Our customers build welding cells for seat frames, racking and light steelwork, and they keep asking us for an arm they can bolt straight into their own machines. I'd like us to make a six-axis arc-welding robot, delivered with its wire feeder and an air-cooled torch. The control cabinet and the welding source stay separate. Plan on 400 a year. These people compare prices line by line: we have to sell the arm at about €11,000, so it can cost us €6,500 at most, bought parts included.

It has to carry 6 kg at the tool face, torch included, with the centre of mass up to 150 mm in front and 100 mm off to the side. Reach is 1,440 mm from the middle of the foot to the wrist's bending axis. It should swing at least 150° either way, with the three big axes doing 200°/s and the wrist axes 350°/s, and come back to within ±0.1 mm. The jigs are tight, so nothing may hang round the torch and catch on clamps. Welding is 350 A at 60 % duty, two shifts, in dust and spatter: IP65, 0 to 45 °C. The cabinet gives 220 V three-phase and 3 kVA.

The foot goes on existing risers with four M16 bolts on a 256 mm square, and must stay inside 400 mm square; whatever the cables need may stick out behind. Torch holders locate on a 55 mm spigot, with six M4 on a 62 mm circle and a 4 mm pin. Ready to weld, it should weigh under 175 kg so that a small hoist will do. We mill, turn, cut gears, bend sheet, weld and assemble in house, and we have the usual foundries, moulders, die casters, forges, platers and drive suppliers around us.

## Design

I start with the stretched arm, because it sizes everything below it. I split the reach into 110 mm from the upright axis to the shoulder, 540 mm of lower arm, and a forearm of 777 mm that lies 145 mm above the elbow axis: 110 + 540 + √(777² + 145²) = 1,440 mm. My mass estimates are 22 kg for the lower arm, 25 kg for the elbow with the feeder, 9 kg for the forearm and 2 kg for the wrist head. With the 6 kg load, the shoulder holds (22 × 0.27 + 25 × 0.54 + 9 × 1.05 + 2 × 1.35 + 6 × 1.57) × 9.81 ≈ 400 N m. By the same levers, the elbow holds about 122 N m.

A parallel linkage could keep the elbow motor down at the shoulder. Motor and reducer weigh 6.9 kg, which costs the shoulder only 6.9 × 0.54 × 9.81 = 37 N m. The linkage would add rods and bearings and limit how far the arm folds, so I take a plain serial arm.

## Where the torch cable goes

A cable slung outside the forearm is the cheapest, but it is just what catches on clamps. I run it inside, from behind the elbow to the torch, and that decides the upper half of the robot. J4 gets a strain-wave unit with a 55 mm bore, lined by an acetal sleeve with a 42 mm way. The forearm is a tube with an 84 mm bore, and the tool flange turns round a 40 mm passage.

The wrist motors can't sit behind the elbow, since their concentric shafts would fill that passage. Two 100 W motors therefore ride in a closed box near the wrist. They weigh 1.3 kg and cost J3 about 7 N m. Both drive by belts inside a single cheek. A fork would need a second cheek and bearing, and would hide the cable where it bends.

J5 is a flat strain-wave unit, 90 to 1 with its belt. For J6 I weigh a hollow reducer in the head against gears. The J4 type weighs 1.9 kg and is 110 mm across, while the head is 88 mm, and it would be one more reducer to buy. I use a belt, a bevel pair and a 12-tooth pinion on a 66-tooth hollow wheel: 60/16 × 30/15 × 66/12 = 41.25 to 1. The price of that is play. Shims and an eccentric bearing cartridge set it to about 3 minutes of arc, which is 0.06 mm at the wire tip, 66 mm off the axis. The torch cable ends on a swivel, so J6 doesn't twist it.

## Torque and speed, axis by axis

| Axis | Holds | Rated / peak | Speed | Motor speed |
|---|---|---|---|---|
| J1 | inertia only | 270 / 800 N m | 240°/s | 4,000 rpm |
| J2 | 400 N m | 490 / 1,400 N m | 240°/s | 4,840 rpm |
| J3 | 122 N m | 215 / 600 N m | 260°/s | 4,680 rpm |
| J4 | about 18 N m | 33 / 90 N m | 400°/s | 5,000 rpm |
| J5 | 16 N m | 19 / 43 N m | 400°/s | 6,000 rpm |
| J6 | 6 N m | 11 / 22 N m | 700°/s | 4,810 rpm |

The three main axes get two-stage cycloidal reducers, whose own angular-contact bearings carry the joints. J1's bearings see 400 + 64 × 0.11 × 9.81 ≈ 470 N m standing, against 1,764 N m allowed. The J2 brake holds 8 × 121 = 968 N m, friction aside. J5 uses its motor's whole 6,000 rpm at top speed, though the brief needs only 5,250.

## Wiring through the foot

A loop outside the base would sweep the cell at every swing, so the wiring rises through J1. That rules out a motor on the axis. It stands beside it, and a 26-tooth pinion drives the 80-tooth centre gear of a hollow reducer. Two sleeved bundles of 18 and 21 mm pass a 46.5 mm acetal liner and fill 35 % of it.

At 60 % duty, 350 A heats like 350 × √0.6 = 271 A. I split that over two 35 mm² leads, which bend and twist more easily than one thick one. They end at the feeder, which sits behind the elbow. From there a concentric cable with 70 mm² of copper goes on to the torch. The feeder's frame is live, so an insulating plate and four flanged bushes keep it off its tray.

## Iron low down, aluminium at the end

At 400 a year, sand-casting patterns pay for themselves; die-casting tools for the six aluminium castings don't, and milling from solid wastes most of the metal. The castings get 1° of draft and, on most machined faces, 2.5 mm of stock.

The base is grey iron. Turret and lower arm are ductile iron, since their lugs and shoulders take the stops. An aluminium lower arm would relieve J2 by some 23 N m, by estimate, but J2 has 90 N m to spare and the same shape would be less than half as stiff. Iron is also cheaper. From the elbow outward every kilogram has a long lever, so those castings are A356.

The forearm tube has a 7 mm wall. With about 80 N m at its root, it sees some 3 MPa even beside a hand hole. J3's peak torque (× 5) and the notch at the hole's edge (× 3) make that 45 MPa, against some 60 MPa in fatigue for A356 heat-treated to T6: the cable sets its size, not strength. Apart from the cast wrist cover, covers and brackets are laser-cut sheet, folded or rolled where needed, which takes no tooling. The J6 shafts and wheel are quenched and tempered 42CrMo4, with induction-hardened teeth on pinion and wheel. Motors, reducers, belts, bevel gears, bearings, seals, feeder and torch are bought.

Polyurethane buffers stand at both ends of travel on J1, J2 and J3. On J1 a lug of the turret pushes a steel slider up to 10 mm against a polyurethane pad.

## Putting it together and keeping it running

The base is bolted on an open trestle, because the turret's reducer is screwed on from below. The J1 and J2 drives follow, then the lower arm, the elbow with its drives, the forearm, and the J5 reducer with the bevel pinion. The wrist head goes on next and brings its bevel wheel into mesh, and the wrist motors follow. Harness, remaining covers, feeder and torch come last.

Slotted motor plates set the three belts. The torch cable is threaded in from the tool flange, so a new one needs no joint opened. The encoder batteries sit behind a hatch in the connector box and are changed one at a time. J1's grease goes in at the turret and leaves through the base.

## Against the brief

- **Load, 6 kg at the given offset:** met standing; J5 is closest, with 16 of 19 N m. The average torque over a real cycle is to be tested. J5's motor sits in a closed box, so the torque it keeps at 45 °C must be worked out with its maker.
- **Reach 1,440 mm:** met.
- **Swing 150° each way:** met, ±170°.
- **Speeds of 200 and 350°/s:** met; the slowest are 240 and 400°/s.
- **±0.1 mm:** to be tested. J6's play gives 0.06 mm at the wire tip and J1's pinion another 0.05 mm at full reach. The J6 spur teeth are hobbed and hardened but not ground, so their play is unproven and must be set again as they wear.
- **Nothing round the torch:** met from the elbow forward. The wire conduit hangs in a free loop beside and behind the arm, and the cell must leave room for it.
- **350 A at 60 %:** conductors sized; heating to be tested.
- **Two shifts:** life not shown. It has to be calculated for reducers, bearings, belts and J6 gears from a real cycle's loads.
- **IP65, 0 to 45 °C:** to be tested. Gear rooms have seals, and closed boxes have gaskets.
- **220 V, 3 kVA:** the motors suit 220 V. Their ratings add up to 3.65 kW, so the average over a real cycle is to be calculated, then tested. Above 3 kVA, the buyer must be asked for a larger supply.
- **Foot and bolts:** met, 355 mm square, with 18 mm holes on the 256 mm square. The connector box stands out behind it.
- **Tool face:** met, with a 55 mm spigot, six M4 on a 62 mm circle and a 4 mm pin.
- **Under 175 kg:** met by estimate, 157 kg with feeder and torch.
- **€6,500:** not costed, so still open; the whole parts list must be priced before release. Sand castings, the iron arm, untooled sheet and gears in place of a sixth reducer serve it.

Some weak spots stay open. The J1 bundles twist at every swing, so they are a wear part and need an endurance test. A J1 pad takes some 37 J by estimate, while the stretched arm at full speed carries about 430 J: the pads cover about 30 % of full speed, and above that the controller and brakes must stop it. That one I can't leave so, since an arm that runs past its stop can hit someone: before release, the J1 stop must be made strong enough, and shown, to hold the stretched, loaded arm at full speed without help from motor or brake. That need is missed, and the model doesn't have such a stop yet. Over the slider's 10 mm, 430 J would take 43 kN on average. A longer stroke has to be worked out, and with it the pads, slider, lug and base that bear the force; the swing can give up some of its 170° for it, as the brief asks for 150°. J2 and J3 fall short too: at full speed the stretched arm brings them about 330 and 100 J, on buffers much the size of a J1 pad or smaller. These and their seats must grow likewise. The wrist has no hard stops, so the controller must limit it. It must also keep J3 above 77° down unless J4 is within 15° of zero, since the wrist would otherwise meet the turret's shoulder. The buyer has yet to confirm that the separate cabinet can do both.

design.py (build123d, millimetres) builds the pieces and their assembly, and ends with product, the parts list, where each made piece names the folder of its shop programs. Its other words: bodies: what moves as one, the first standing still; joins: how the copies of a body hold; joints: a tree, each at 0 in the pose drawn; couples: gears, screws, belts and cables; cables: drawn only; order: each copy with the way it comes from, and how far; show: about six seconds of the product at work; stands: false if it is held, hung or bolted down; mounted: what a wall, door or bench holds; yearly: how many are made in a year; spec: the ratings, loads, sizes and flows of such a product; drives: what moves each axis; tools: tool points with their payload; unit: two parts of one bought reducer or screw; harnesses: wires and cables with their ends, holds and runs, cut to length; tolerances: datums, sizes and fits that matter, by piece. Part 1 of 5:

FILE: design.py
"""Six-axis hollow-wrist arc-welding robot: 6 kg payload, 1440 mm reach, with wire feeder and torch."""
import math
from functools import cache

from build123d import *


# Each link has its own frame, with y across the arm. A list of ROUNDS (u, v, radius) is an outline drawn
# anticlockwise round circles, hollow where the radius is negative. A list of CORNERS (u, v, radius) is a
# polygon with rounded corners. A PROFILE is half a section (radius, place along the axis). RING is (circle, count, first angle).

# ---- Axes
SHOULDER = (110, 385)  # J2, forward of J1 and above the floor
ARM_LENGTH = 540
ELBOW_OFFSET = 145
FOREARM_LENGTH = 777
FLANGE_X = 85
LEAN, LIFT, DIP = 33, 5, 63

# ---- Foundry and machine shop
DRAFT = math.tan(math.radians(1))
STOCK = 2.5
LEAD_IN = 0.5
SPIGOT_PLAY = 0.03  # a side, on the reducers' large h8 spigots
BOND_PLAY = 0.03  # across, for retaining compound
PIN_GRIP, DOWEL, DOWEL_DEPTH = 0.02, (4, 10), 6  # a dowel clocks each flange from J4 to the torch
TIGHT_DOWEL, FREE_DOWEL, DOWEL_POSITION = DOWEL[0] - PIN_GRIP, DOWEL[0] + PIN_GRIP, 0.02
RELIEF, CORNER_GAP = 1.5, 0.4  # between two bends, and between two flanges, at a corner
O_RING_CORD, O_RING_ROOM = 2, (1.6, 2.6)
PITCH = {2.5: 0.45, 3: 0.5, 4: 0.7, 5: 0.8, 6: 1, 8: 1.25, 10: 1.5, 12: 1.75, 20: 2.5}
CLEAR = {2.5: 2.9, 3: 3.4, 4: 4.5, 5: 5.5, 6: 6.6, 8: 9, 10: 11}
CAP_HEAD = {2.5: (4.5, 2), 3: (5.5, 2.5), 4: (7, 3), 5: (8.5, 4), 6: (10, 5), 8: (13, 6), 10: (16, 8)}  # ISO 4762: head, key
BUTTON_HEAD = {3: (5.7, 1.65, 2), 4: (7.6, 2.2, 2.5), 5: (9.5, 2.75, 3), 6: (10.5, 3.3, 4)}  # ISO 7380: head, height, key

# ---- Servo motors: flange square, length, flange thickness, pilot, pilot length, bolt circle, screw, shaft, shaft length
MOTOR = {"J1": (80, 145, 8, 70, 6, 90, 6, 19, 33), "J2": (100, 180, 10, 95, 6, 115, 8, 19, 33), "J3": (80, 131, 8, 70, 6, 90, 6, 19, 33),
         "J4": (60, 103, 6, 50, 3, 70, 5, 14, 22), "Wrist": (40, 95, 5, 30, 2.5, 46, 4, 8, 30)}
BIG_MOTORS, SOCKET_D = ("J1", "J2", "J3"), (19, 15)  # they have a keyed shaft, and a terminal box with two sockets
# The J3 and J4 motors stand in the open. Each has one angled, sealed plug over both sockets, with a gland for the power and one for the encoder cable.
# Its side as CORNERS, out from the motor's axis; its width
PLUG = {"J3": ([(48, -30, 2), (60, -38, 5), (78, -29, 8), (86, 0, 12), (81, 27, 12), (66, 49.5, 3), (48, 28, 2)], 54, (58, 40), 140),
        "J4": ([(30, -73, 2), (44, -73, 6), (68, -38, 8), (68, -22, 2), (30, -22, 2)], 34, (60, -22), 90)}
PLUG_GLAND, PLUG_SCREWS, PLUG_GRIP, PLUG_THREAD = (11, 12), [(-11, 0), (11, 0)], 24, 8  # gland: across flats, length
KEY_WIDTH, KEY_TOP, KEYWAY_TOP = 6, 12, 12.3  # DIN 6885 on a 19 mm shaft

# ---- Base
FOOT, FOOT_FLAT, FOOT_HEIGHT = 355, 220, 20
ANCHOR_SQUARE, ANCHOR_HOLE, ANCHOR_SEAT = 256, 18, 18  # for M16 bolts
FOOT_DOWELS = [(153, -90), (153, 90), (-90, 153), (-90, -153)]
DRUM_R, DRUM_TOP, DRUM_WALL = 164, 119, 11
DECK = (54, 66)
HUB_R, HUB_UNDER, HUB_SEAT, HUB_O_RING = 80, 46, 70, 65
BASE_PAD_HALF = 107
FLOOR_PLATE_D, FLOOR_PLATE_Z, FLOOR_RING = 306, 5, (288, 6, 30)
BASE_CLIP_X, CONDUIT_Y, TRUNK_Y = -126, -8, 30
HUB_PAD, DECK_DRAIN = [(0, 0, HUB_R), (BASE_CLIP_X, 46, 14), (BASE_CLIP_X, -28, 14)], (0, 70.5)
# The turret's lug strikes the post of the J1 stop, which slides up to 10 against one of two polyurethane pads, in a pocket that the box flange shuts
J1_STOP_X, J1_STOP_T, J1_STOP_HALF, J1_STOP_Z = -165, 12, 50, (70, 109)
J1_POST_HALF, J1_POST_TOP, J1_SLOT_HALF, STOP_PAD = 15, 131, 28, (30, 36)  # pad: height, length
BUFFER_SIZE, BUFFER_SCREWS, BUFFER_GRIP = (16, 30, 12), [(2, -8), (2, 8)], 6

# ---- Connector box
BOX_BACK, BOX_HALF, BOX_Z, BOX_T = -250, 90, (16, 116), 3  # hollow section 180 x 100 x 3, seal-welded to its flange and its rim
BOX_FLANGE_T, BOX_RIM_T = 4, 5
BOX_SCREWS = [(y, z) for y in (-99, 99) for z in (36, 98)]
PLATE_SCREWS = [(y, z) for y in (-82, 82) for z in (27, 66, 105)]
GASKET_T, GASKET_GAP = 1, 0.8  # sheet rubber, squeezed a fifth
MAIN_SOCKET, SOCKET_SCREWS = (0, 87), [(y, z) for y in (-65, 65) for z in (-16, 16)]  # size 24 B bulkhead housing
ROUND_SOCKETS = GAS_SOCKET, FEEDER_SOCKET = [(-37, 44), (-63, 44)]
SOCKET_DEPTH = 12  # behind the plate's face
WELD_SOCKET, WELD_SOCKET_DEPTH, WELD_THREAD = (8, 44), 22, (22, 1.5)  # size 50-70
# Each welding lead ends in its own crimped lug, and an M10 screw with a spring washer clamps two lugs on the brass of socket or feeder
LUG_PALM, LUG_BARREL, LUG_REACH, LUG_SPREAD = (17, 2.4), (10.6, 22), 17, 23  # palm: width, thickness; barrel: diameter, length
TERMINAL_WASHER, TERMINAL_THREAD = (10.5, 23, 2.5), 15
WELD_BUSH, WELD_BUSH_KEY, WELD_WASHER = (40, 24, 30), (3, 17), (36, 8)  # bush: body, its length, spigot; key: width, reach
GROMMET_Z, GROMMET_WALL, GROMMET_LIP = 42, 4, 3
BOX_WINDOW, PLATE_SIZE = (-76, 76, 25, 107.5, 3), (-88, 88, 18, 114, 5)
BOARD_SIZE, BOARD_T, BOARD_AT, STANDOFF = (60, 80), 1.6, (-214, 66), 18
CELLS_U, CELL_PEGS, CELL_PEG_D = (-9.25, 9.25), [(6, 23.25), (-6, -23.25)], 2.6  # of the two AA holders
BOARD_HOLES = [(u, v) for u in (-25, 25) for v in (-36, 36)]
HATCH, HATCH_WINDOW = (56, 74, 15), (38, 56, 4)  # the cells face a hatch in the box's far wall, and are changed through it one at a time
HATCH_SCREWS = [(u, v) for u in (-23.5, 23.5) for v in (-17, 17)] + [(0, -32.5), (0, 32.5)]

# ---- J1 drive
J1_CARRIER_D, J1_CARRIER_RING = 150, (118, 9, 0)
J1_CASE_D, J1_FLANGE_D, J1_FLANGE_T, J1_CASE_RING = 182, 222, 20, (204, 8, 22.5)
J1_MODULE, J1_PINION_TEETH, J1_WHEEL_TEETH, J1_REDUCTION = 1.5, 26, 80, 32.54
# Grease is pumped in at the turret, above the reducer, and the old grease leaves under it: through the carrier's crank window, a port in the hub and a way through the deck
J1_OUTLET, J1_OUTLET_D, J1_OUTLET_O_RING, J1_OUTLET_Y, J1_OUTLET_Z = (33, 57), 6, 8, 157, 56
J1_PLAY = 0.07
J1_MOTOR_X, J1_MOTOR_Z = -J1_MODULE * (J1_PINION_TEETH + J1_WHEEL_TEETH) / 2, 174
J1_TEETH_Z, J1_SET_Z, J1_PINION_HUB_R = (140, 156), 162, 17.5
GEAR_ROOM_TOP, SEAL_SEAT = 158, 8.5
J1_PINION_PROFILE = [(10, 140), (20.5, 140), (21, 140.5), (21, 155.5), (20.5, 156), (J1_PINION_HUB_R, 156), (J1_PINION_HUB_R, 166.5), (17, 167), (10, 167), (9.5, 166.5), (9.5, 140.5)]
J1_HOLLOW, HUB_BORES = 57, (60, 55)  # the reducer's bore; the base's, over and under the liner's ledge
J1_SEAL, LINER_LEDGE = (55, 72, 8), 50  # the guard tube has the seal's lead-in and ground track of DIN 3760
GUARD_TUBE_PROFILE = [(25.5, 52.3), (29.5, 52.3), (30.04, 53.3), (30.04, 67), (32, 67), (32, 69.8), (27.5, 69.8), (27.5, 168), (25.6, 174), (25, 174), (25, 52.8)]
LINER_PROFILE = [(26, 46), (27, 46), (27, LINER_LEDGE), (29.5, LINER_LEDGE), (29.5, 52), (24.8, 52), (24.8, 175.5), (24.6, 176), (24, 176), (23.4, 175), (23.25, 173), (23.25, 51), (24.1, 48)]

# ---- Turret
TURRET_R, TURRET_UNDER, TURRET_DISC_TOP = 162, 122, 138
GEAR_HOUSING_R = 112
TURRET_FIXTURE_HOLES = [(-70, 125), (70, 125), (-20, -148)]  # they hold the casting on the mill
TURRET_WALL = 8
WELL_HALF = 77
WELL_CORNERS = [(-158, 133, 12), (62, 133, 12), (62, 304, 12), (-35, 304, 14), (-71, 276, 14), (-158, 276, 12)]
DUCT_CORNERS = [(-238, 134, 10), (113, 131, 10), (100, 187, 12), (38, 214, 30), (-14, 243, 20), (-90, 241, 40), (-188, 219, 40), (-238, 214, 10)]
DUCT_FACE, DUCT_FAR = -125, 30
SADDLE = [(-250, 174, 13), (-222, 174, 13)]  # the conduit lies in it round the duct's back
DUCT_SCREWS = [(-226, 146), (-226, 200), (-112, 222), (-36, 228), (88, 178), (96, 146)]
LIFT_BOSS, WELL_RIB = (-73, 226), (-159, -142, 222, 278, 7)
WELL_LEDGE_CORNERS = [(-62, 236, 7), (-14, 237, 10), (30, 213, 7), (30, 260, 7), (-62, 260, 10)]
# Three DIN 580 M12 eye bolts are screwed in to hoist the robot, folded with J2 30 degrees back and J3 80 down
EYE_BOLTS, EYE_THREAD = [(SHOULDER[0], -8, 492), (LIFT_BOSS[0], -108, 240), (-42, 136, 148)], 21
WELL_COVER_X, WELL_COVER_HALF, WELL_COVER_Z, WELL_COVER_HEM = (-124, 18), 67, 322, 272
WELL_COVER_NOTCH = (-14, 297)  # over the far window
WELL_COVER_SCREWS, PILLAR = [(x, y) for x in (-108, -44) for y in (-55, 55)], (8, 55, 8)  # pillar: across flats, length, stud
PILLAR_SEAT, J1_DECK = WELL_COVER_Z - PILLAR[1], MOTOR["J1"][0] + 6
COLUMN_ROWS = [(130, 156, -84, 72, 58), (178, 158, -84, 70, 58), (226, 169, -84, 66, 52), (274, 188, -84, 61, 40), (322, 207, -83, 56, 26), (370, 213, -82, 54, 16)]  # z, front, near, far, corner
COLUMN_BACK = 22
BARREL_R, BARREL_Y = 109, (-86, 58)
J1_LUG_CORNERS = [(140, TURRET_UNDER - STOCK, 0), (177, TURRET_UNDER - STOCK, 0), (174, 156, 10), (158, 174, 6), (140, 174, 0)]
J2_BUFFER, J2_BUFFER_Y = (134, 162), -90  # a cast shoulder stands behind it
J2_REAR_BUFFER, J2_REAR_BUFFER_Z, J2_REAR_BUFFER_SIZE = (-143, -106), 230, (30, 20, 10)  # diameter, height, stud
BARREL_MARK = (100, -48)  # radius and angle
NEAR_WINDOW, FAR_WINDOW, EDGE_GUARD = ((-26, 200), 48, 42, 16), ((17, 243), 46, 94, 18), (1.5, 4)  # harness ways, and their rubber edging: thickness, lip
COLUMN_CLIP, DUCT_CLIP, DUCT_CLIP_Y, DUCT_CLIP_ANGLE = (84, 180), (26, 212), -99, 48  # screws of the clips
WELL_CLIPS = TRUNK_CLIP, BRANCH_CLIP = [(5, 249), (20, 210)]  # inside the well's near wall, reached through the far window
BRACKET_PAD_Y, BRACKET_PAD_SCREWS = 79, [(-64, 322), (-70, 282), (-24, 286)]
BRACKET_PAD_CORNERS = [(-88, 262, 8), (-11, 262, 8), (-11, 302, 8), (-64, 346, 12), (-88, 322, 8)]
TURRET_CLIP, WELL_DRAIN, J1_GREASE = (-120, 205), (-125, 143), [(0, 147)]  # J1's gear room has its way in for grease here, and its way out under the reducer
COVER_T = 2
TURRET_COVER_CORNERS = [(-235, 137, 6), (110, 136, 4), (98, 185, 8), (38, 211, 20), (-15, 239, 12), (-55, 239, 2), (-55, 207, 10), (-91, 207, 10), (-91, 234, 2), (-187, 211, 20), (-235, 208, 6),
                        (-235, 189, 4), (-207, 189, 14), (-207, 159, 14), (-235, 159, 4)]
COVER_CLIPS = [((-164, 174), 90), ((-20, 172), 130)]  # the conduit's place, and the way to the screw
BRACKET_FOOT_CORNERS = [(-84, 270, 6), (-10, 270, 6), (-10, 366, 6), (-64, 431, 6), (-135, 379, 6), (-92, 325, 10)]
BRACKET_SCREWS, BRACKET_HOLE = [(-105, 388), (-66, 399), (-73, 361)], (-84, 379)
BRACKET_TIP, BRACKET_ANGLE, BRACKET_LENGTH, BRACKET_WIDTH = (-201, 474), 142, 186, 60
BRACKET_T, BRACKET_TAB, COUPLING_AT, COUPLING_LENGTH = 5, 50, 32, 30
COUPLING_STUD, COUPLING_WASHER = 20, (10.5, 20, 2)
COUPLING_BUSH = (24, 3, 14)  # flange, its thickness, spigot: the welding wire is live, and a bush and a washer keep its coupling off the bracket

# ---- J2 and J3 drives: carrier, case, flange, flange thickness, case seat y, case end y, motor face y
ARM_SEAT = -92
CYCLOID = {"J2": (128, 151, 183, 20, -42, -24, 2), "J3": (94, 112, 133, 18, -48, -32, 12)}
CASE_RING = {"J2": (168, 16, 11.25), "J3": (123, 16, 11.25)}
CASE_SCREW = {"J2": 8, "J3": 5}
REDUCTION = {"J2": 121, "J3": 108, "J4": 50, "J5": 80}
CLUSTERS = {"J2": (-41, [(55, -24), (55, -8), (55, 8), (55, 24), (39, 0)]), "J3": (30, [(37, -14), (37, 14), (23, 0)])}  # first angle; radius and angle of each screw
GREASE_RING = {"J2": (124, 2, 0), "J3": (96, 2, 120)}
INPUT_GEAR_LENGTH = 76
J2_MOTOR_TURN, J3_MOTOR_TURN = 270, 30

# ---- Lower arm, along its own z
ARM_ROUNDS = [(0, 0, 97), (170, 138, -120), (144, 450, -100), (0, ARM_LENGTH, 66), (108, 425, 200), (900, 250, 1000), (-292, 85, -200)]
ARM_INNER, ARM_PARTING, ARM_OUTER, ARM_WALL = -89, -104, -148, 7
SHOULDER_RECESS = [(0, 0, 70), (8, 103, 16), (-48, 100, 16)]
ELBOW_RECESS = [(0, ARM_LENGTH, 51), (-46, 452, 14), (6, 452, 14)]
RECESS_DRAIN = (17, 478)
RECESS_FLOOR, LOCATING_HOLES = -112, [(6, 100), (-44, 98), (4, 456), (-30, 478)]  # the holes hold the casting on the mill
ARM_ROOM_CORNERS = [(-84, 127, 14), (43, 127, 14), (37, 430, 14), (-83, 430, 14), (-92, 260, 200)]
ARM_WINDOWS = [(-22, 215), (-22, 345)]  # core prints
J3_STOP_FACE = 53  # the upper lug is milled, so that the elbow's buffer meets it just past J3's range
ARM_LUGS = [[(40, 170, 0), (49, 186, 20), (63, 224, 4), (40, 238, 0)], [(36, 390, 0), (J3_STOP_FACE + STOCK, 396, 4), (J3_STOP_FACE + STOCK, 442, 4), (36, 450, 0)]]
J3_UP_RADIUS, J3_UP_STOP, J3_LUG_ANGLE = 87, 157, 55  # a lug of the elbow meets a buffer on the arm's inner face
ARM_COVER_X, ARM_COVER_Z, ARM_COVER_Y, ARM_COVER_T = (-72, 20), (120, 430), -174, 1.5
CONDUIT_X, CONDUIT_CLIPS_Z = -28, (158, 402)
BUNDLE_X, BUNDLE_CLIPS_Z = -16, (136, 420)

# ---- Elbow: origin on J3, x along the forearm
ELBOW_ROUNDS = [(0, 0, 74), (146, 90, 16), (146, 121, 16), (98, 121, 16), (76, 87, -6), (-46, 65, 16)]
ELBOW_Y, ELBOW_RING_R, ELBOW_RING_Y = (-76, 13), 77, -85
ELBOW_LUG_CORNERS = [(-89, 24, 8), (-40, 24, 8), (-40, 64, 8), (-89, 61, 8)]
ELBOW_POCKET_CORNERS = [(80, -2, 5), (140, 76, 5), (96, 76, 4), (96, 66, 4), (40, 66, 5), (68, 38, 70)]
ELBOW_PAD_Z, FEEDER_FOOT_SCREWS = 78, [(x, y) for x in (-44, 8) for y in (-30, 2)]
J3_BUFFER, ELBOW_SIDE = (108, 57), -75
J3_BUFFER_SIZE, J3_BUFFER_SEAT, J3_BUFFER_GRIP = (22, 49), -63, 38  # its core stands in a bore
NECK_R, NECK_X, NECK_BLEND = 63, (86, 182), 14
HOOD_X, HOOD_HALF, HOOD_TOP, HOOD_BEVEL, HOOD_SKIRTS, HOOD_T = (32, 150), 76.5, 245, 32, (103, 174), 1.5
HOOD_WALL_CORNERS = [(151, 110, 0), (167, 110, 0), (167, 205, 40), (157, 250, 0), (151, 250, 0)]
HOOD_SCREW, HOOD_TOP_SCREW = (132, 114), (138, 0)
POST_AT, POST_LENGTH, POST_ANGLE = (94, 117), 106, 52  # it holds the conduit clear of the lower arm
POST_D, POST_WALL = 14, 4
POST_PROFILE = [(POST_D / 2 - inset, z) for inset, z in ((POST_WALL, 0), (LEAD_IN, 0), (0, LEAD_IN), (0, POST_LENGTH - LEAD_IN), (LEAD_IN, POST_LENGTH), (POST_WALL, POST_LENGTH))]
ELBOW_CLIP, ELBOW_CLIP_ANGLE = (58, -59), 32

# ---- J4 drive
J4_BELT = (5, 80, 48, 32)  # pitch, teeth of belt, driven pulley, motor pulley
J4_MOTOR_ANGLE = -27
BELT_WIDTH, PULLEY_WIDTH, PULLEY_HUB, TENSION_TRAVEL = 9, 12, 7, 3
BELT_CASE_X, BELT_CASE_R, BELT_CASE_WALL, BELT_COVER_T = (60, 84, 92), (53, 55), 8, 3  # cover face, motor seat, front
LEAD_CLIPS = [((58, 92), 60)]  # on the belt cover: the bundle's place, and the way to the screw
J4_BELT_X, J4_PLATE_R, J4_PLATE_T, J4_PLATE_SCREWS = 71, 45, 5, [(u, v) for u in (-9, 9) for v in (-37.5, 37.5)]  # the plate shuts the motor's window
J4_X = (80, 122, 132, 138)  # input end, flange seat, flange face, output face
J4_BODY_D, J4_FLANGE_D, J4_OUTPUT_D, J4_BORE = 92, 110, 80, 55
J4_CASE_RING, J4_OUTPUT_RING, J4_INPUT_RING = (101, 12, 15), (67, 8, 22.5), (61.5, 6, 0)
J4_BEARING, J4_FLOAT = (90, 115, 13), 1  # the reducer alone locates the collar, and this bearing floats in its seat
J4_SEAL, J4_SEAL_SEAT = (50, 58, 4), 4.5  # it turns with the collar on the guide sleeve, and shuts the belt room off from the forearm
J4_PULLEY_PROFILE = [(27.5, 65), (37.1, 65), (37.6, 65.5), (37.6, 77), (35.2, 77), (35.2, 82.5), (34, 82.5), (34, 80), (27.5, 80)]
SLEEVE_RING = (60, 4, 45)
SLEEVE_PROFILE = [(24, 53.2), (34, 53.2), (34, 56.2), (26, 56.2), (26, 133), (25, 134), (25, 147), (24, 150), (23, 150), (21, 146), (21, 57)]
TOOTH_FORM = {3: (0.38, 0.8, 1.28, 1), 5: (0.57, 1.2, 2.16, 1.6)}  # HTD: land under the pitch line, back over it, groove depth, groove radius

# ---- Forearm: x along J4
COLLAR_R, COLLAR_X, COLLAR_LUG = 67, (184, 226), (192, 98, 22)  # lug: back face, height, half width
COLLAR_NUB = 5  # behind the lug, round the mastering hole
COLLAR_SEAT = 154  # of the screws into the J4 reducer
ZERO_PLATE, ZERO_PLATE_ANGLE = (15, 44, 1), 16
TUBE_X, TUBE_R, TUBE_BORE_R, TUBE_FLANGE_R, TUBE_FLANGE_T, TUBE_RING = (218, 492), 49, 42, 61, 8, (112, 8, 22.5)
TUBE_COVER_X, TUBE_COVER_LENGTH, TUBE_COVER_T = (294, 416), 121, 1
TUBE_COVER_TURN, TUBE_COVER_ARC, TUBE_COVER_SCREWS = 33, 178, [(x, a) for x in (-48, 48) for a in (-81, 81)]
TUBE_WINDOW = (70, 36)  # core prints and hand holes

# ---- Wrist body
WRIST_FLANGE_R, WRIST_FLANGE_X, WRIST_FLANGE_BOSS = 71, (484, 508), (0, -61)
CHEEK_ROUNDS = [(504, 32, 7), (590, -63, -80), (FOREARM_LENGTH, 0, 42), (627, 78, 30), (504, 101, 7)]
CHEEK_ROOM = [(516, 37, 6), (590, -54, -80), (FOREARM_LENGTH, 0, 32.5), (625, 70, 24), (516, 88, 6)]
CHEEK_INNER, CHEEK_FACE, WRIST_COVER_TOP, WRIST_COVER_WALL = -62, -103, -116, 4
WRIST_COVER_SCREWS, WRIST_COVER_SEAT = [(503, 102), (640, 98), (717, 65), (813, -4), (690, -9), (602, 20.5), (503, 32)], -112.5
WRIST_COVER_SEAT_D, WRIST_COVER_COVE = 8, 5  # the cove inside the cover backs the screws' seats
MOTOR_BOX_CORNERS = [(496, 22, 8), (621, 22, 8), (621, 109, 8), (496, 109, 8)]
MOTOR_BOX_LID, MOTOR_BOX_LID_T = (497, 620, 23, 108, 7), 5
MOTOR_BOX_FACE, MOTOR_BOX_SCREWS = 50, [(558.5 + 55.5 * i, 65.5 + 36.5 * k) for i in (-1, 0, 1) for k in (-1, 0, 1) if i or k]
WRIST_BUSH, WRIST_BUSH_AT = (11, 14, 12), (0, 35)  # bore, outside, length: the motor wires' only way in
GUSSET_CORNERS, GUSSET_R = [(498, -64, 0), (512, -62, 10), (606, 20, 0), (606, 26, 0), (498, 26, 0)], 57
SIDE_BLOCK_CORNERS, SIDE_BLOCK_Y = [(499, -11, 4), (573, -11, 6), (612, 28, 4), (499, 40, 4)], -65
NAME_PLATE_CORNERS = [(510, -4, 2), (556, -4, 4), (564, 15, 3), (510, 17, 2)]

# ---- J5 and J6 drives
J5_BELT, J6_BELT = (3, 202, 36, 32), (3, 167, 60, 16)
WRIST_BELT_ANGLE, J5_BELT_Y, J6_BELT_Y = 165, -91, -104
WRIST_MOTOR_Y, WRIST_PLATE_T, WRIST_PLATE_SCREWS = -79, 4, [(-11, 26), (11, 26), (27, -10)]
WRIST_PLATE_CORNERS = [(-21, -21, 4), (21, -21, 4), (33, -17, 4), (33, -3, 4), (21, 2, 4), (21, 32, 5), (-21, 32, 5)]
J5_Y = (-58, -65, -71, -84, -97)  # output face, flange face, flange seat, case end, input end
J5_BODY_D, J5_FLANGE_D, J5_OUTPUT_D, J5_CASE_RING = 62, 76, 56, (69.5, 8, 22.5)
HEAD_SCREW_SEAT, HEAD_SCREW_R, HEAD_SCREW_ANGLES, HEAD_DOWEL = -22.5, 23, (62, 90, 118, 242, 270, 298), (22.5, 8)
EAR_ROUNDS, EAR_Y = [(0, 0, 37), (66, -24, 9), (69, 19, 6), (60, 32, -7), (44, 27, 8)], (-18, -60)
EAR_MARKS = [(49, -6), (49, 6)]
HEAD_R, HEAD_X, HEAD_BORE = 44, (28, 73), 38
HEAD_GREASE = [(-16, -18.5), (56, 43)]  # x and y of the plugs of the bevels' room and the wheel's
WRIST_MODULE, J6_PINION_TEETH, J6_WHEEL_TEETH, J6_SHIFT = 1, 12, 66, 0.35
J6_SHAFT_Y = -WRIST_MODULE * (J6_PINION_TEETH + J6_WHEEL_TEETH) / 2
BEVEL_TEETH, BEVEL_FACE, BEVEL_BORE_FLOOR = (15, 30), 5.5, 14.5
# Both meshes are set to this play, 3 minutes of arc at the flange: the spur pair by turning the eccentric bearing cartridge in its slots,
# the bevel pinion by the shim between it and its bearing, and the bevel wheel by the seat shim, which moves its whole shaft with both bearings.
J6_PLAY, BEVEL_PLAY, MESH_SHIM, SEAT_SHIM = 0.016, 0.03, (8.1, 12, 0.5), (16.1, 21.9, 0.5)
CARTRIDGE_D, CARTRIDGE_T, CARTRIDGE_THROW, CARTRIDGE_SLOT = 72, 3, 0.6, (3.6, 8)  # slot: width, travel
CARTRIDGE_PROFILE = [(29, 65.3), (35.6, 65.3), (35.98, 65.7), (35.98, 73.3), (43.5, 73.3), (43.5, 75.5), (43, 76), (29, 76)]  # it bears on the outer ring alone
RING_LAND_D, BACKING_RING_T, GEAR_ROOM = 61, 2, (69, 49.5)  # gear room: diameter, floor
END_CAP, END_CAP_X = (32, 5), -32
SPACER_PROFILE = [(4.1, 26), (5.7, 26), (5.7, 41), (4.1, 41)]
SHAFT_BEARING, INPUT_BEARING, J6_BEARING = (8, 22, 7), (8, 16, 5), (50, 66, 8)
SHAFT_D, SHAFT_SEAT, INPUT_SEAT = SHAFT_BEARING[0], SHAFT_BEARING[1] + BOND_PLAY, INPUT_BEARING[1] + BOND_PLAY
PINION_BEARINGS_X, INPUT_BEARINGS_Y = (19, 41), (-63, -92)
J6_PINION_X, J6_WHEEL_X = (49.5, 62.5), (50, 62)
PINION_PIN, WHEEL_PIN = (3, 12, 20), (3, 14, 14)  # cross pins: diameter, length, place from the apex
J6_PINION_PROFILE = [(0, 6), (3.6, 6), (4, 6.6), (4, 48), (5, 48), (5, 49.5), (7.35, 49.5), (7.35, 62.1), (6.9, 62.5), (0, 62.5)]
J6_INPUT_PROFILE = [(0, 54), (3.6, 54), (4, 54.5), (4, 109.5), (3.6, 110), (0, 110)]
FLAT_DEPTH = 0.5
J6_SEAL, J6_SEAL_X = (45, 52, 4), 45  # it runs on the wheel's neck, and shuts the gears' grease off from the torch cable's way
J6_WHEEL_PROFILE = [(20, 42), (20.75, 42), (22.5, 45.5), (22.5, 50), (33.25, 50), (33.65, 50.4), (33.65, 62), (27.4, 62), (27.4, 65), (25, 65), (25, 74.5), (24.6, 75), (20, 75)]
J6_JOURNAL_END, J6_SCREW_SEAT = J6_WHEEL_PROFILE[-1][1], 80
TOOL_FLANGE_PROFILE = [(25.3, 73), (27.4, 73), (27.4, 77), (34.5, 77), (34.5, 84.5), (34, FLANGE_X), (27.49, FLANGE_X), (27.49, 86.6), (27.1, 87), (25, 87), (25, J6_SCREW_SEAT), (20, J6_SCREW_SEAT),
                       (20, 75.3), (25.01, 75.3), (25.01, 73.3)]
J6_WHEEL_RING, CARTRIDGE_RING, TOOL_RING, TOOL_REGISTER = (45, 8, 0), (79, 8, 22.5), (62, 6, 0), 55

# ---- Mastering. A pin of 8 goes through a fixture hole of turret or lower arm into the next link, with J1 and J2 at zero and
# J3 25 degrees down, and one of 6 through the collar's lug into the elbow. A two-pin gauge sets J6 at zero and J5 90 degrees down, by a hole on each side of the joint.
MASTER_PIN, J3_MASTER_ANGLE, J4_MASTER_PIN, J4_MASTER = 8, 25, 6, (0, 82)
GAUGE_PIN, GAUGE_DEPTH = 4, 4
CHEEK_GAUGE, EAR_GAUGE, HEAD_GAUGE, FLANGE_GAUGE = (FOREARM_LENGTH + 43, -84, 0), (37, 0, -50), (45, 56, 0), (34.5, 0, 81)  # each: the height of its mouth, and its place

# ---- Torch and feeder
TORCH_X = (106, 114, 198, 294)  # seat, end of the ring, end of the body, knee of the neck
TORCH_BEND, TORCH_NECK_D, NOZZLE = 34, 15, (48, 106, 19)  # nozzle: from and to beyond the knee, diameter
TORCH_TAIL_X, STICK_OUT = 88, 12
SWIVEL_D, SWIVEL_X = 14, (84, 108)  # the torch turns on the cable's power pin, whose sleeve stands still in the head
SWIVEL_SLEEVE_PROFILE = [(18.5, 31), (18.98, 31.5), (18.98, 41), (19.6, 41), (19.6, 87), (7, 87), (7, 84), (17.6, 84), (17.6, 33)]
SWIVEL_KEY, SWIVEL_KEY_X, SWIVEL_KEY_THREAD = (5, 12, 3.5, 2.5), 36.5, 12  # thread, length, dog, its length: a set screw in the head stands in a hole of the sleeve
# The torch cable comes with both ends crimped on. Its slim power pin is threaded in from the tool flange, through head, forearm and J4, and clamped in the feeder's outlet
FERRULE_D, SWIVEL_FERRULE_X, POWER_PIN_D, POWER_PIN_X, CLAMP_X, CLAMP_GROOVE = 22, 72, 13, (-52, -8), -43, 1
TORCH_PILOT_D, TORCH_COLLAR_X, TORCH_KEY = 26, (93, 96), (0, 17)  # a pin clocks the torch, and its lock ring clamps its collar
TORCH_MOUNT_PROFILE = [(27.9, FLANGE_X), (39, FLANGE_X), (39.5, 85.5), (39.5, 94), (37, 105), (36, 106), (22, 106), (22, 95.5), (21.25, 95.5), (21.25, 93), (13.4, 93), (13, 92.6), (13, 87.5),
                       (27.5, 87.5), (27.5, 85.4)]
TORCH_MOUNT_SEAT, TORCH_THREAD = 98, (44, 1.5)
FEEDER_T, FEEDER_HALF, FEEDER_Z, FEEDER_SOLE = 3, 44, 106, 10
TRAY_HALF = FEEDER_HALF + FEEDER_T + 0.1
FEEDER_FOOT_X, FEEDER_TRAY_X = (-160, 22), (-172, -66)
FEEDER_SIDE_SCREWS = [(-144, 91), (-92, 91)]
FEEDER_SCREWS = [(x, y) for x in (-160, -88) for y in (-28, 28)]
# The feeder's frame is live with the welding wire. It stands on its insulating plate, and a bush keeps each of its screws off the tray
FEEDER_SOLE_SIZE, INSULATOR_T, INSULATOR_RIM = (-169, -78, -36, 36, 5), 2, 2
FEEDER_BUSH, FEEDER_WASHER = (16, 4, 9, 6.2), (6.4, 12, 1.6)  # bush: flange, its thickness, spigot, bore
FEEDER_SOLE_Z, FEEDER_BUSH_HOLE = FEEDER_Z + INSULATOR_T, FEEDER_BUSH[2] + 0.3
WIRE_Y, WIRE_Z, FEEDER_INLET_X, FEEDER_OUTLET_X = 0, 147, -184, 24
FEEDER_MOTOR, FEEDER_MOTOR_ANGLE, FEEDER_MOTOR_SIZE, KNOB_AT, KNOB_ANGLE, KNOB_STEM = (-159, 26, 201), 147, (55, 92), (-79, 0, 170), 66, 20
TIE_BOLTS, TIE_BOLT_SEAT, FEEDER_STUD = [(0, -18), (0, 18)], 73, 8
SERVICE_AT, SERVICE_ANGLE = (-111, 10, 203), 55  # where current, gas and motor leads enter
FEEDER_TERMINAL, FEEDER_TERMINAL_SIZE, GAS_PORT, CONTROL_PORT = (0, 22, 2), (20, 17), (-4.5, -8), (4.5, -8)  # each has its own place there
FEEDER_CORNERS = [(-167, 110, 3), (-80, 110, 3), (-80, 125, 4), (-70, 134, 4), (-70, 164, 6), (-86, 179, 14), (-108, 188, 4), (-113, 205, 4), (-143, 211, 5), (-167, 168, 8)]
FEEDER_Y, WORM_WHEEL, WORM_CASE_Y = (-26, 14), (-126, 154, 35), 46  # the worm gear lies behind the rolls
ROLL_ROOM, ROLL_ROOM_FLOOR, ROLL_AXLE_D = (-157, -100, 120.5, 173.5, 13), 6, 10
ROLL_PROFILE = [(5, -6), (8, -6), (8, -5), (12.8, -5), (12.8, -0.6), (12.4, 0), (12.8, 0.6), (12.8, 5), (8, 5), (8, 25.5), (5, 25.5)]
ROLL_COVER_CORNERS, ROLL_COVER_T = [(-161, 118.5, 12), (-96, 118.5, 12), (-96, 166, 6), (-128, 196, 4), (-161, 169, 8)], 4
LATCH_AT, LATCH_SIZE = (-84, 146), (34, 13, 8)
GUARD_ARC, GUARD_T, GUARD_DEPTH = [(-183, 233), (-118, 192), (-47, 120)], 3, 36  # the visor over rolls and motor
GUARD_TAB_CORNERS, GUARD_SCREWS = [(-107, 181.5, 0), (-70, 145, 0), (-67, 161, 5), (-86, 180, 14), (-104, 187, 2)], [(-76, 161), (-89, 173)]
FEED_ROLLS_X = (-143, -114)
FEED_ROLLS = [(x, WIRE_Z + z) for x in FEED_ROLLS_X for z in (-13, 13)]

# ---- Harness
CONDUIT_D, BUNDLE_D, TRUNK_D, BRANCH_D, LEAD_D = 21, 14, 18, 12, 10
CLIP_T, CLIP_LINER, CLIP_WIDTH, CLIP_REACH = 0.8, 1.5, 12, 8
CLINCH = {4: (5.4, 7.9, 2), 5: (6.4, 8.7, 2), 6: (8.7, 11, 4)}  # self-clinching nuts: hole, diameter, height
BASE_EARTH, ARM_EARTH, ELBOW_EARTH, WRIST_EARTH, WRIST_EARTH_Y = (-96, -42), (-45, 280), (-26, -58), (584, 95), 36
EARTH_LUG_T, EARTH_WASHER_T = 0.8, 0.6


# ======== Work planes: each looks out of the piece

def top(z, x=0, y=0):
    return Plane((x, y, z), (1, 0, 0), (0, 0, 1))


def under(z, x=0, y=0):
    return Plane((x, y, z), (1, 0, 0), (0, 0, -1))


def near(y, x=0, z=0):
    return Plane((x, y, z), (1, 0, 0), (0, -1, 0))


def far(y, x=0, z=0):
    return Plane((x, y, z), (1, 0, 0), (0, 1, 0))


def front(x, y=0, z=0):
    return Plane((x, y, z), (0, 1, 0), (1, 0, 0))


def back(x, y=0, z=0):
    return Plane((x, y, z), (0, 1, 0), (-1, 0, 0))


def flip(spots):
    """Spots or rounds of a top, near or front plane, as the opposite plane sees them."""
    return [(u, -v, *rest) for u, v, *rest in reversed(spots)]


def polar(radius, angle, centre=(0, 0)):
    return centre[0] + radius * math.cos(math.radians(angle)), centre[1] + radius * math.sin(math.radians(angle))


def ring(circle, count, start=0):
    return [polar(circle / 2, start + 360 * k / count) for k in range(count)]


def shifted(spots, centre, angle=0):
    return [(*polar(v, angle + 90, polar(u, angle, centre)), *rest) for u, v, *rest in spots]


# ======== Outlines and draughted bodies

def flanks(rounds):
    """The outward normal of the straight after each round."""
    normals = []
    for (u, v, r), (u2, v2, r2) in zip(rounds, rounds[1:] + rounds[:1]):
        angle = math.atan2(v2 - v, u2 - u) - math.acos((r - r2) / math.hypot(u2 - u, v2 - v))
        normals.append(Vector(math.cos(angle), math.sin(angle)))
    return normals


def corners(points):
    """The rounds of a polygon with rounded corners."""
    normals, rounds = flanks([(u, v, 0) for u, v, _ in points]), []
    for k, (u, v, r) in enumerate(points):
        a, b = normals[k - 1], normals[k]
        r = math.copysign(r, a.cross(b).Z)
        centre = Vector(u, v) - (a + b) * (r / (1 + a.dot(b)))
        rounds.append((centre.X, centre.Y, r))
    return rounds


def oblong(u0, u1, v0, v1, r=0):
    return corners([(u0, v0, r), (u1, v0, r), (u1, v1, r), (u0, v1, r)])


def window(centre, width, height, r=0, angle=0):
    return shifted(oblong(-width / 2, width / 2, -height / 2, height / 2, r), centre, angle)


def disc(r, centre=(0, 0)):
    return [(*centre, r)]


def outline(rounds, inset=0):
    """The face inside a list of rounds, smaller by inset all round."""
    if len(rounds) == 1:
        u, v, r = rounds[0]
        return Face(Wire([Edge.make_circle(r - inset, Plane((u, v, 0)))]))
    normals, ends, edges = flanks(rounds), [], []
    for k, (u, v, r) in enumerate(rounds):
        a, b, centre = normals[k - 1], normals[k], Vector(u, v)
        if r * (r - inset) <= 0:
            ends.append((centre + (a + b) * ((r - inset) / (1 + a.dot(b))),) * 2)
        else:
            ends.append((centre + a * (r - inset), centre + b * (r - inset)))
    for k, (start, end) in enumerate(ends):
        if (end - start).length > 1e-6:
            edges.append(Edge.make_tangent_arc(start, Vector(-normals[k - 1].Y, normals[k - 1].X), end))
        onward = ends[(k + 1) % len(ends)][0]
        if (onward - end).length > 1e-6:
            edges.append(Edge.make_line(end, onward))
    return Face(Wire(edges))


def prism(plane, rounds, depth, inset=0):
    return Solid.extrude(plane * outline(rounds, inset), plane.z_dir * depth)


def slab(plane, rounds, depth, edge=0, inset=0):
    """A body that tapers away from the plane by the foundry's draft, with its far edge rounded."""
    end = plane.offset(depth)
    body = Solid.make_loft([plane * outline(rounds, inset).outer_wire(), end * outline(rounds, inset + abs(depth) * DRAFT).outer_wire()], ruled=True)
    return body.fillet(edge, [e for e in body.edges() if abs(end.to_local_coords(e @ 0.5).Z) < 1e-4]) if edge else body


def across(rounds, y_near, y_far, edge=0):
    """A body drawn both ways from a parting at y = 0."""
    return slab(near(0), rounds, -y_near, edge).fuse(slab(near(0), rounds, -y_far, edge))


def rod(plane, d, length):
    return prism(plane, disc(d / 2), length)


def turned(profile, plane=Plane.XY):
    section = Face(Wire.make_polygon([(r, 0, z) for r, z in profile]))
    return Solid.revolve(plane * section, 360, Axis(plane.origin, plane.z_dir))


def cut(*bodies):
    add(list(bodies), mode=Mode.SUBTRACT)


def each(plane, spots):
    return [plane.shift_origin(plane.from_local_coords(spot)) for spot in spots]


# ======== Machined features of the piece that is being built

def faced(plane, rounds=None, above=8):
    """A milled flat: the whole side, or only inside an outline."""
    cut(prism(plane, rounds or window((0, 0), 2000, 2000), above))


def bored(plane, d, depth, fit=False):
    """A round pocket. One that fits is H7 and has a lead-in."""
    mouth = [(d / 2, -LEAD_IN), (d / 2 + LEAD_IN, 0)] if fit else [(d / 2, 0)]
    cut(turned([(0, -depth), (d / 2, -depth), *mouth, (0, 0)], plane))


def sealed_bore(plane, d, depth):
    """A register with the room for an O-ring at its mouth."""
    bored(plane, d + 2 * O_RING_ROOM[0], O_RING_ROOM[1])
    bored(plane.offset(-O_RING_ROOM[1]), d, depth - O_RING_ROOM[1], fit=True)


def spigot(plane, d, depth, outer):
    """A round seat with a lead-in, cleared out to the diameter outer."""
    cut(turned([(d / 2 - LEAD_IN, 0), (d / 2, -LEAD_IN), (d / 2, -depth), (outer / 2, -depth), (outer / 2, 0)], plane))


def drilled(plane, spots, d, depth, reamed=False):
    """Through holes, H7 where reamed."""
    cut(*[rod(p, d, -depth) for p in each(plane, spots)])


def pinned(plane, spots, d, depth, deeper=1):
    """Blind reamed holes, drilled so much deeper."""
    core, floor = ream_drill(d) / 2, depth + deeper
    step = [(core, -depth), (core, -floor)] if deeper else []
    cut(*[turned([(0, 0), (d / 2, 0), (d / 2, -depth), *step, (0, -floor - core * math.tan(math.radians(20)))], p) for p in each(plane, spots)])


def spotfaced(plane, spots, d, above):
    """Flat seats on the plane, sunk through what stands above it."""
    cut(*[rod(p, d, above) for p in each(plane, spots)])


def ream_drill(d):
    return round(d - (0.1 if d < 5 else 0.2), 1)


def tap_drill(m, pitch=None):
    return round((m - (pitch or PITCH[m])) * 20) / 20


def tapped(plane, spots, m, depth, through=False, pitch=None, deeper=0):
    """Threads. A blind one is drilled three pitches deeper, and so much more."""
    core, floor = tap_drill(m, pitch) / 2, depth + 3 * (pitch or PITCH[m]) + deeper
    end = [(0, -depth)] if through else [(core, -depth), (core, -floor), (0, -floor - core * math.tan(math.radians(20)))]
    cut(*[turned([(0, 0), (m / 2, 0), (m / 2, -depth), *end], p) for p in each(plane, spots)])


# ======== Sheet-metal features of the piece that is being built

def holes(spots, d):
    return [disc(d / 2, spot) for spot in spots]


def slots(spots, width, travel):
    return [[(u - travel / 2, v, width / 2), (u + travel / 2, v, width / 2)] for u, v in spots]


def on(plane, points):
    """Where points of the piece fall on a panel."""
    return [tuple(plane.to_local_coords(Vector(p)))[:2] for p in points]


def tab(width, length, r=3):
    return corners([(0, 0, 0), (width, 0, 0), (width, length, r), (0, length, r)])


def panel(plane, rounds, t, cutouts=()):
    """A flat of sheet that lies on the plane."""
    extrude(plane * Face(outline(rounds).outer_wire(), [outline(c).outer_wire() for c in cutouts]), t, dir=plane.z_dir)
    return plane


def bend(plane, a, b, angle, t, radius=None):
    """A bend along the edge a to b of a panel that lies to its right. Gives the next panel's plane: u along the edge, v away from it."""
    start, radius = plane.from_local_coords(a), radius or t
    edge = Plane(start, plane.from_local_coords(b) - start, plane.z_dir)
    length, height = math.dist(a, b), t + radius if angle > 0 else -radius
    section = edge * Face(Wire.make_polygon([(0, 0, 0), (length, 0, 0), (length, 0, t), (0, 0, t)]))
    revolve(section, Axis(edge.from_local_coords((0, 0, height)), edge.x_dir * math.copysign(1, angle)), abs(angle))
    return Plane(edge.location * Pos(0, 0, height) * Rot(angle, 0, 0) * Pos(0, 0, -height))


# ======== Teeth

def tooth_flank(module, teeth, play, shift=0):
    """Radius and half angle of an involute tooth of 20 degrees, from root to tip. It is thinned by half the play of its mesh."""
    pitch, angle = module * teeth / 2, math.radians(20)
    base, root, tip = pitch * math.cos(angle), pitch + (shift - 1.25) * module, pitch + (shift + 1) * module
    half = (math.pi / 2 + 2 * shift * math.tan(angle) - play / 2 / module) / teeth + math.tan(angle) - angle
    rolls = [(r, math.acos(min(base / r, 1))) for r in (root + (tip - root) * k / 5 for k in range(6))]
    return [(r, half - math.tan(a) + a + (0.14 * module / r if r == root else 0)) for r, a in rolls]


def gear_face(module, teeth, play, shift=0):
    """A spur gear's section, with a tooth on +x."""
    flank, edges = tooth_flank(module, teeth, play, shift), []
    side = lambda k, way: [Vector(polar(r, 360 * k / teeth + way * math.degrees(a))) for r, a in flank]
    for k in range(teeth):
        rise, fall = side(k, -1), side(k, 1)[::-1]
        edges += [Edge.make_spline(rise), Edge.make_line(rise[-1], fall[0]), Edge.make_spline(fall), Edge.make_line(fall[-1], side(k + 1, -1)[0])]
    return Face(Wire(edges))


def hobbed(module, teeth, span, play, shift=0):
    gaps = outline(disc(module * (teeth / 2 + 3))) - gear_face(module, teeth, play, shift)
    extrude(top(span[0]) * gaps, span[1] - span[0], dir=(0, 0, 1), mode=Mode.SUBTRACT)


def pitch_radius(pitch, teeth):
    return pitch * teeth / (2 * math.pi)


def grooved(plane, pitch, teeth, depth):
    """The round grooves of a timing pulley, one of them on +u."""
    land, _, deep, r = TOOTH_FORM[pitch]
    root = pitch_radius(pitch, teeth) - land - deep + r
    cut(*[prism(plane, shifted([(root, 0, r), (root + deep, 0, r)], (0, 0), 360 * k / teeth), -depth) for k in range(teeth)])


def belt_layout(belt):
    """Pitch radii, centre distance and the runs' slope."""
    pitch, teeth, driven, driver = belt
    r1, r2, span = pitch_radius(pitch, driven), pitch_radius(pitch, driver), pitch * teeth / 3
    for _ in range(8):
        slope = math.asin((r1 - r2) / span)
        span = (pitch * teeth - r1 * (math.pi + 2 * slope) - r2 * (math.pi - 2 * slope)) / (2 * math.cos(slope))
    return r1, r2, span, slope

def pulley_turns(belt):
    """The angles at which the two pulleys' grooves take the belt's teeth."""
    r1, r2, span, slope = belt_layout(belt)
    start = 90 - math.degrees(slope)
    return start + math.degrees(belt[0] / 2 / r1), start + math.degrees((span * math.cos(slope) - belt[0] / 2) / r2)


# ======== Places worked out from the sizes

def motor_screws(axis, turn=0):
    return ring(MOTOR[axis][5], 4, 45 + turn)


def cluster_screws(axis):
    first, screws = CLUSTERS[axis]
    return [polar(r, first + 120 * k + a) for k in range(3) for r, a in screws]


def clip_screw(d):
    """From a P-clip's bundle to its screw."""
    return d / 2 + CLIP_REACH


def clip_height(d):
    return d / 2 + CLIP_LINER + CLIP_T


def keyed(play=0):
    """The welding socket's insulating spigot, with the key that stops it turning."""
    width, reach = WELD_BUSH_KEY
    r, root = WELD_BUSH[2] / 2, 0.5
    u, v = math.sqrt((r + root) ** 2 - (width / 2 + root) ** 2) + 0.01, width / 2 + root + 0.01
    return [(0, 0, r + play), (u, -v, play - root), (reach - width / 2, 0, width / 2 + play), (u, v, play - root)]


ANCHORS = ring(ANCHOR_SQUARE * math.sqrt(2), 4, 45)
J4_AXIS = (0, ELBOW_OFFSET)
J4_MOTOR = polar(belt_layout(J4_BELT)[2], J4_MOTOR_ANGLE, J4_AXIS)
BELT_CASE = [(*J4_AXIS, BELT_CASE_R[0]), (*J4_MOTOR, BELT_CASE_R[1])]
BELT_ROOM = [(u, v, r - BELT_CASE_WALL) for u, v, r in BELT_CASE]
BELT_COVER_SCREWS = [polar(r - BELT_CASE_WALL / 2, J4_MOTOR_ANGLE + a, (u, v)) for (u, v, r), angles in zip(BELT_CASE, ((92, 165, 240), (-80, 0, 80))) for a in angles]
WRIST = (FOREARM_LENGTH, 0)
J5_MOTOR, J6_MOTOR = (polar(belt_layout(belt)[2], WRIST_BELT_ANGLE, WRIST) for belt in (J5_BELT, J6_BELT))
WRIST_MOTOR_SCREWS = shifted(flip(WRIST_PLATE_SCREWS), J5_MOTOR) + shifted(WRIST_PLATE_SCREWS, J6_MOTOR)
HEAD_SCREWS = [polar(HEAD_SCREW_R, a) for a in HEAD_SCREW_ANGLES]
ARM_POSTS = [(CONDUIT_X - clip_screw(CONDUIT_D), z) for z in CONDUIT_CLIPS_Z]
ARM_COVER_SCREWS = [(6, z) for z in CONDUIT_CLIPS_Z]
BUNDLE_SCREWS = [(BUNDLE_X - clip_screw(BUNDLE_D), z) for z in BUNDLE_CLIPS_Z]
BASE_CLIP_SCREWS = [(BASE_CLIP_X, TRUNK_Y + clip_screw(TRUNK_D)), (BASE_CLIP_X, CONDUIT_Y - clip_screw(CONDUIT_D))]
GROMMETS = {"Conduit": (CONDUIT_D, (CONDUIT_Y, GROMMET_Z)), "Trunk": (TRUNK_D, (TRUNK_Y, GROMMET_Z))}
BOX_SECTION, BOX_FLANGE_X = oblong(-BOX_HALF, BOX_HALF, *BOX_Z, 2 * BOX_T), -FOOT / 2 - BOX_FLANGE_T
J1_MASTER, (J2_MASTER,), (J3_MASTER,) = TURRET_FIXTURE_HOLES[1], shifted(LOCATING_HOLES[:1], SHOULDER), shifted(shifted(LOCATING_HOLES[2:3], (0, -ARM_LENGTH)), (0, 0), J3_MASTER_ANGLE)
J4_DOWEL, TUBE_DOWEL, TOOL_DOWEL = (0, J4_OUTPUT_RING[0] / 2), (0, -TUBE_RING[0] / 2), (0, -TOOL_RING[0] / 2)
J1_OUTLET_PLANE, J2_REAR_PLANE = far(J1_OUTLET_Y, J1_OUTLET[0], J1_OUTLET_Z), top(J2_REAR_BUFFER_Z, *J2_REAR_BUFFER)
J3_UP_PLANE = Plane(far(ARM_INNER - 2, 0, ARM_LENGTH).location * Rot(0, 0, 180 - J3_UP_STOP - J3_LUG_ANGLE) * Pos(-J3_UP_RADIUS, BUFFER_SIZE[1] / 2))
BELT_COVER_X = BELT_CASE_X[0] - GASKET_GAP - BELT_COVER_T
TURRET_COVER_NUTS, BELT_COVER_NUTS = ([polar(clip_screw(d), angle, spot) for spot, angle in clips] for d, clips in ((CONDUIT_D, COVER_CLIPS), (LEAD_D, LEAD_CLIPS)))
FEEDER_MOTOR_PLANE, KNOB_PLANE, SERVICE_PLANE = (Plane(Pos(spot) * Rot(0, 90 - angle, 0)) for spot, angle in ((FEEDER_MOTOR, FEEDER_MOTOR_ANGLE), (KNOB_AT, KNOB_ANGLE), (SERVICE_AT, SERVICE_ANGLE)))
TERMINAL_PLANE = Plane(SERVICE_PLANE.location * Pos(FEEDER_TERMINAL))
PLATE_X = BOX_BACK - GASKET_GAP - BOX_T
ZERO_PLANE = Plane(Rot(-ZERO_PLATE_ANGLE, 0, 0) * near(-COLLAR_R - 1, 196).location)
BRACKET_PLANE = Plane(near(BRACKET_PAD_Y + 2 * BRACKET_T, *BRACKET_TIP).location * Rot(0, 0, BRACKET_ANGLE - 90))


# ======== Castings: each as it leaves the sand, then as machined

@cache
def base_casting():
    half, flat = FOOT / 2, FOOT_FLAT / 2
    foot = corners([(*p, 15) for k in range(4) for p in shifted([(half, -flat), (half, flat)], (0, 0), 90 * k)])
    with BuildPart() as casting:
        add(slab(top(-STOCK), foot, FOOT_HEIGHT + STOCK, 3))
        add(slab(top(-STOCK), disc(DRUM_R), DRUM_TOP + STOCK, 2))
        fillet(casting.edges(Select.NEW).filter_by_position(Axis.Z, FOOT_HEIGHT - 1, FOOT_HEIGHT + 1), 4)
        add(slab(top(-STOCK), oblong(-half - 4, -100, -BASE_PAD_HALF - 2, BASE_PAD_HALF + 2, 5), DRUM_TOP + STOCK))
        cut(slab(top(DRUM_TOP), disc(DRUM_R - DRUM_WALL), DECK[1] - DRUM_TOP, 6))
        cut(slab(top(-STOCK), disc(DRUM_R - DRUM_WALL - 3), DECK[0] + STOCK, 6))
        add(slab(top(DECK[1] - 1), disc(HUB_R), HUB_SEAT + 4 - DECK[1]))
        add(slab(top(DECK[1] - 1), [(*J1_MASTER, 10), (*(1.05 * v for v in J1_MASTER), 10)], DRUM_TOP - DECK[1]))
        add(slab(top(DECK[0] + 1), HUB_PAD, HUB_UNDER - STOCK - DECK[0] - 1))
        for k, spot in enumerate(ring(*FLOOR_RING)):  # ribs and bosses under the deck
            angle = FLOOR_RING[2] + 360 * k / FLOOR_RING[1]
            add(slab(top(DECK[0] + 1), window(polar(120, angle), 68, 9, 3, angle), -22, 2))
            add(slab(top(DECK[0] + 1), disc(11, spot), -DECK[0] - 1))
        add(slab(top(DECK[0] + 1, J1_OUTLET[0]), oblong(-10, 10, J1_OUTLET[1], J1_OUTLET_Y - 5), HUB_UNDER - DECK[0]))  # round the grease way
        for spot in FOOT_DOWELS:
            cut(slab(top(-STOCK), disc(10, spot), STOCK + 6, 2))
        cut(rod(top(HUB_UNDER - 5), HUB_BORES[1] - 2 * STOCK, 40))
        cut(prism(front(-half - 5), oblong(-58, 58, 22, HUB_UNDER + 6, 8), 48))  # harness way
        cut(prism(front(-half - 5), oblong(-82, 82, 21, J1_STOP_Z[0] - 10, 10), 50) - rod(top(0), 2 * DRUM_R - 4, DRUM_TOP))
    return casting.part


def make_base():
    with BuildPart() as base:
        add(base_casting())
        drilled(top(FOOT_HEIGHT), FOOT_DOWELS, 10, FOOT_HEIGHT + STOCK, reamed=True)
        faced(under(0))
        bored(under(0), FLOOR_PLATE_D + 2, FLOOR_PLATE_Z)
        tapped(under(FLOOR_PLATE_Z), ring(*FLOOR_RING), 4, 8)
        faced(under(HUB_UNDER), [(u, v, r + 1) for u, v, r in flip(HUB_PAD)], 14)
        tapped(under(HUB_UNDER), flip(BASE_CLIP_SCREWS + [BASE_EARTH]), 5, 11)
        bored(top(HUB_SEAT + 3), J1_CARRIER_D, 3, fit=True)
        bored(top(HUB_SEAT), HUB_O_RING + 2 * O_RING_ROOM[1], O_RING_ROOM[0])
        bored(top(HUB_SEAT), HUB_O_RING, 3)
        bored(top(HUB_SEAT - 3), HUB_BORES[0], HUB_SEAT - 3 - LINER_LEDGE, fit=True)
        bored(top(LINER_LEDGE), HUB_BORES[1], LINER_LEDGE - HUB_UNDER + 1)
        drilled(top(HUB_SEAT), ring(*J1_CARRIER_RING), CLEAR[10], HUB_SEAT - HUB_UNDER)
        spotfaced(top(HUB_SEAT - O_RING_ROOM[0]), [J1_OUTLET], J1_OUTLET_O_RING + 2 * O_RING_CORD, O_RING_ROOM[0])
        drilled(top(HUB_SEAT), [J1_OUTLET], J1_OUTLET_D, HUB_SEAT - J1_OUTLET_Z)
        spotfaced(J1_OUTLET_PLANE, [(0, 0)], 18, 6)
        tapped(J1_OUTLET_PLANE, [(0, 0)], 10, 10, pitch=1, deeper=J1_OUTLET_Y - J1_OUTLET[1] - 9)
        spotfaced(top(ANCHOR_SEAT), ANCHORS, 30, 7)
        drilled(top(ANCHOR_SEAT), ANCHORS, ANCHOR_HOLE, ANCHOR_SEAT)
        pinned(top(DRUM_TOP - 1), [J1_MASTER], MASTER_PIN, 10)
        drilled(far(DRUM_R), flip([DECK_DRAIN]), 8, DRUM_WALL + 6)
        faced(back(-FOOT / 2))
        tapped(back(-FOOT / 2), flip(BOX_SCREWS), 5, 10)
        faced(back(J1_STOP_X), flip(oblong(-J1_SLOT_HALF, J1_SLOT_HALF, J1_STOP_Z[0] - 20, J1_POST_TOP, 9)), 14)  # the post's slot, which also drains the pocket
        faced(back(J1_STOP_X), flip(oblong(-J1_STOP_HALF - STOP_PAD[1], J1_STOP_HALF + STOP_PAD[1], *J1_STOP_Z, 4)), 14)
    return base.part


def column(rows, wall=0):
    """The turret's neck, which leans forward and flows into the shoulder barrel."""
    sections = []
    for z, nose, y0, y1, r in rows:
        lean = 3 * y1 * DRAFT
        shape = corners([(COLUMN_BACK, y0, 14), (nose - lean, y0, r), (nose, 0, 0), (nose - lean, y1, r), (COLUMN_BACK, y1, 14), (COLUMN_BACK - lean, 0, 0)])
        sections.append(top(z) * outline(shape, wall).outer_wire())
    return Solid.make_loft(sections)
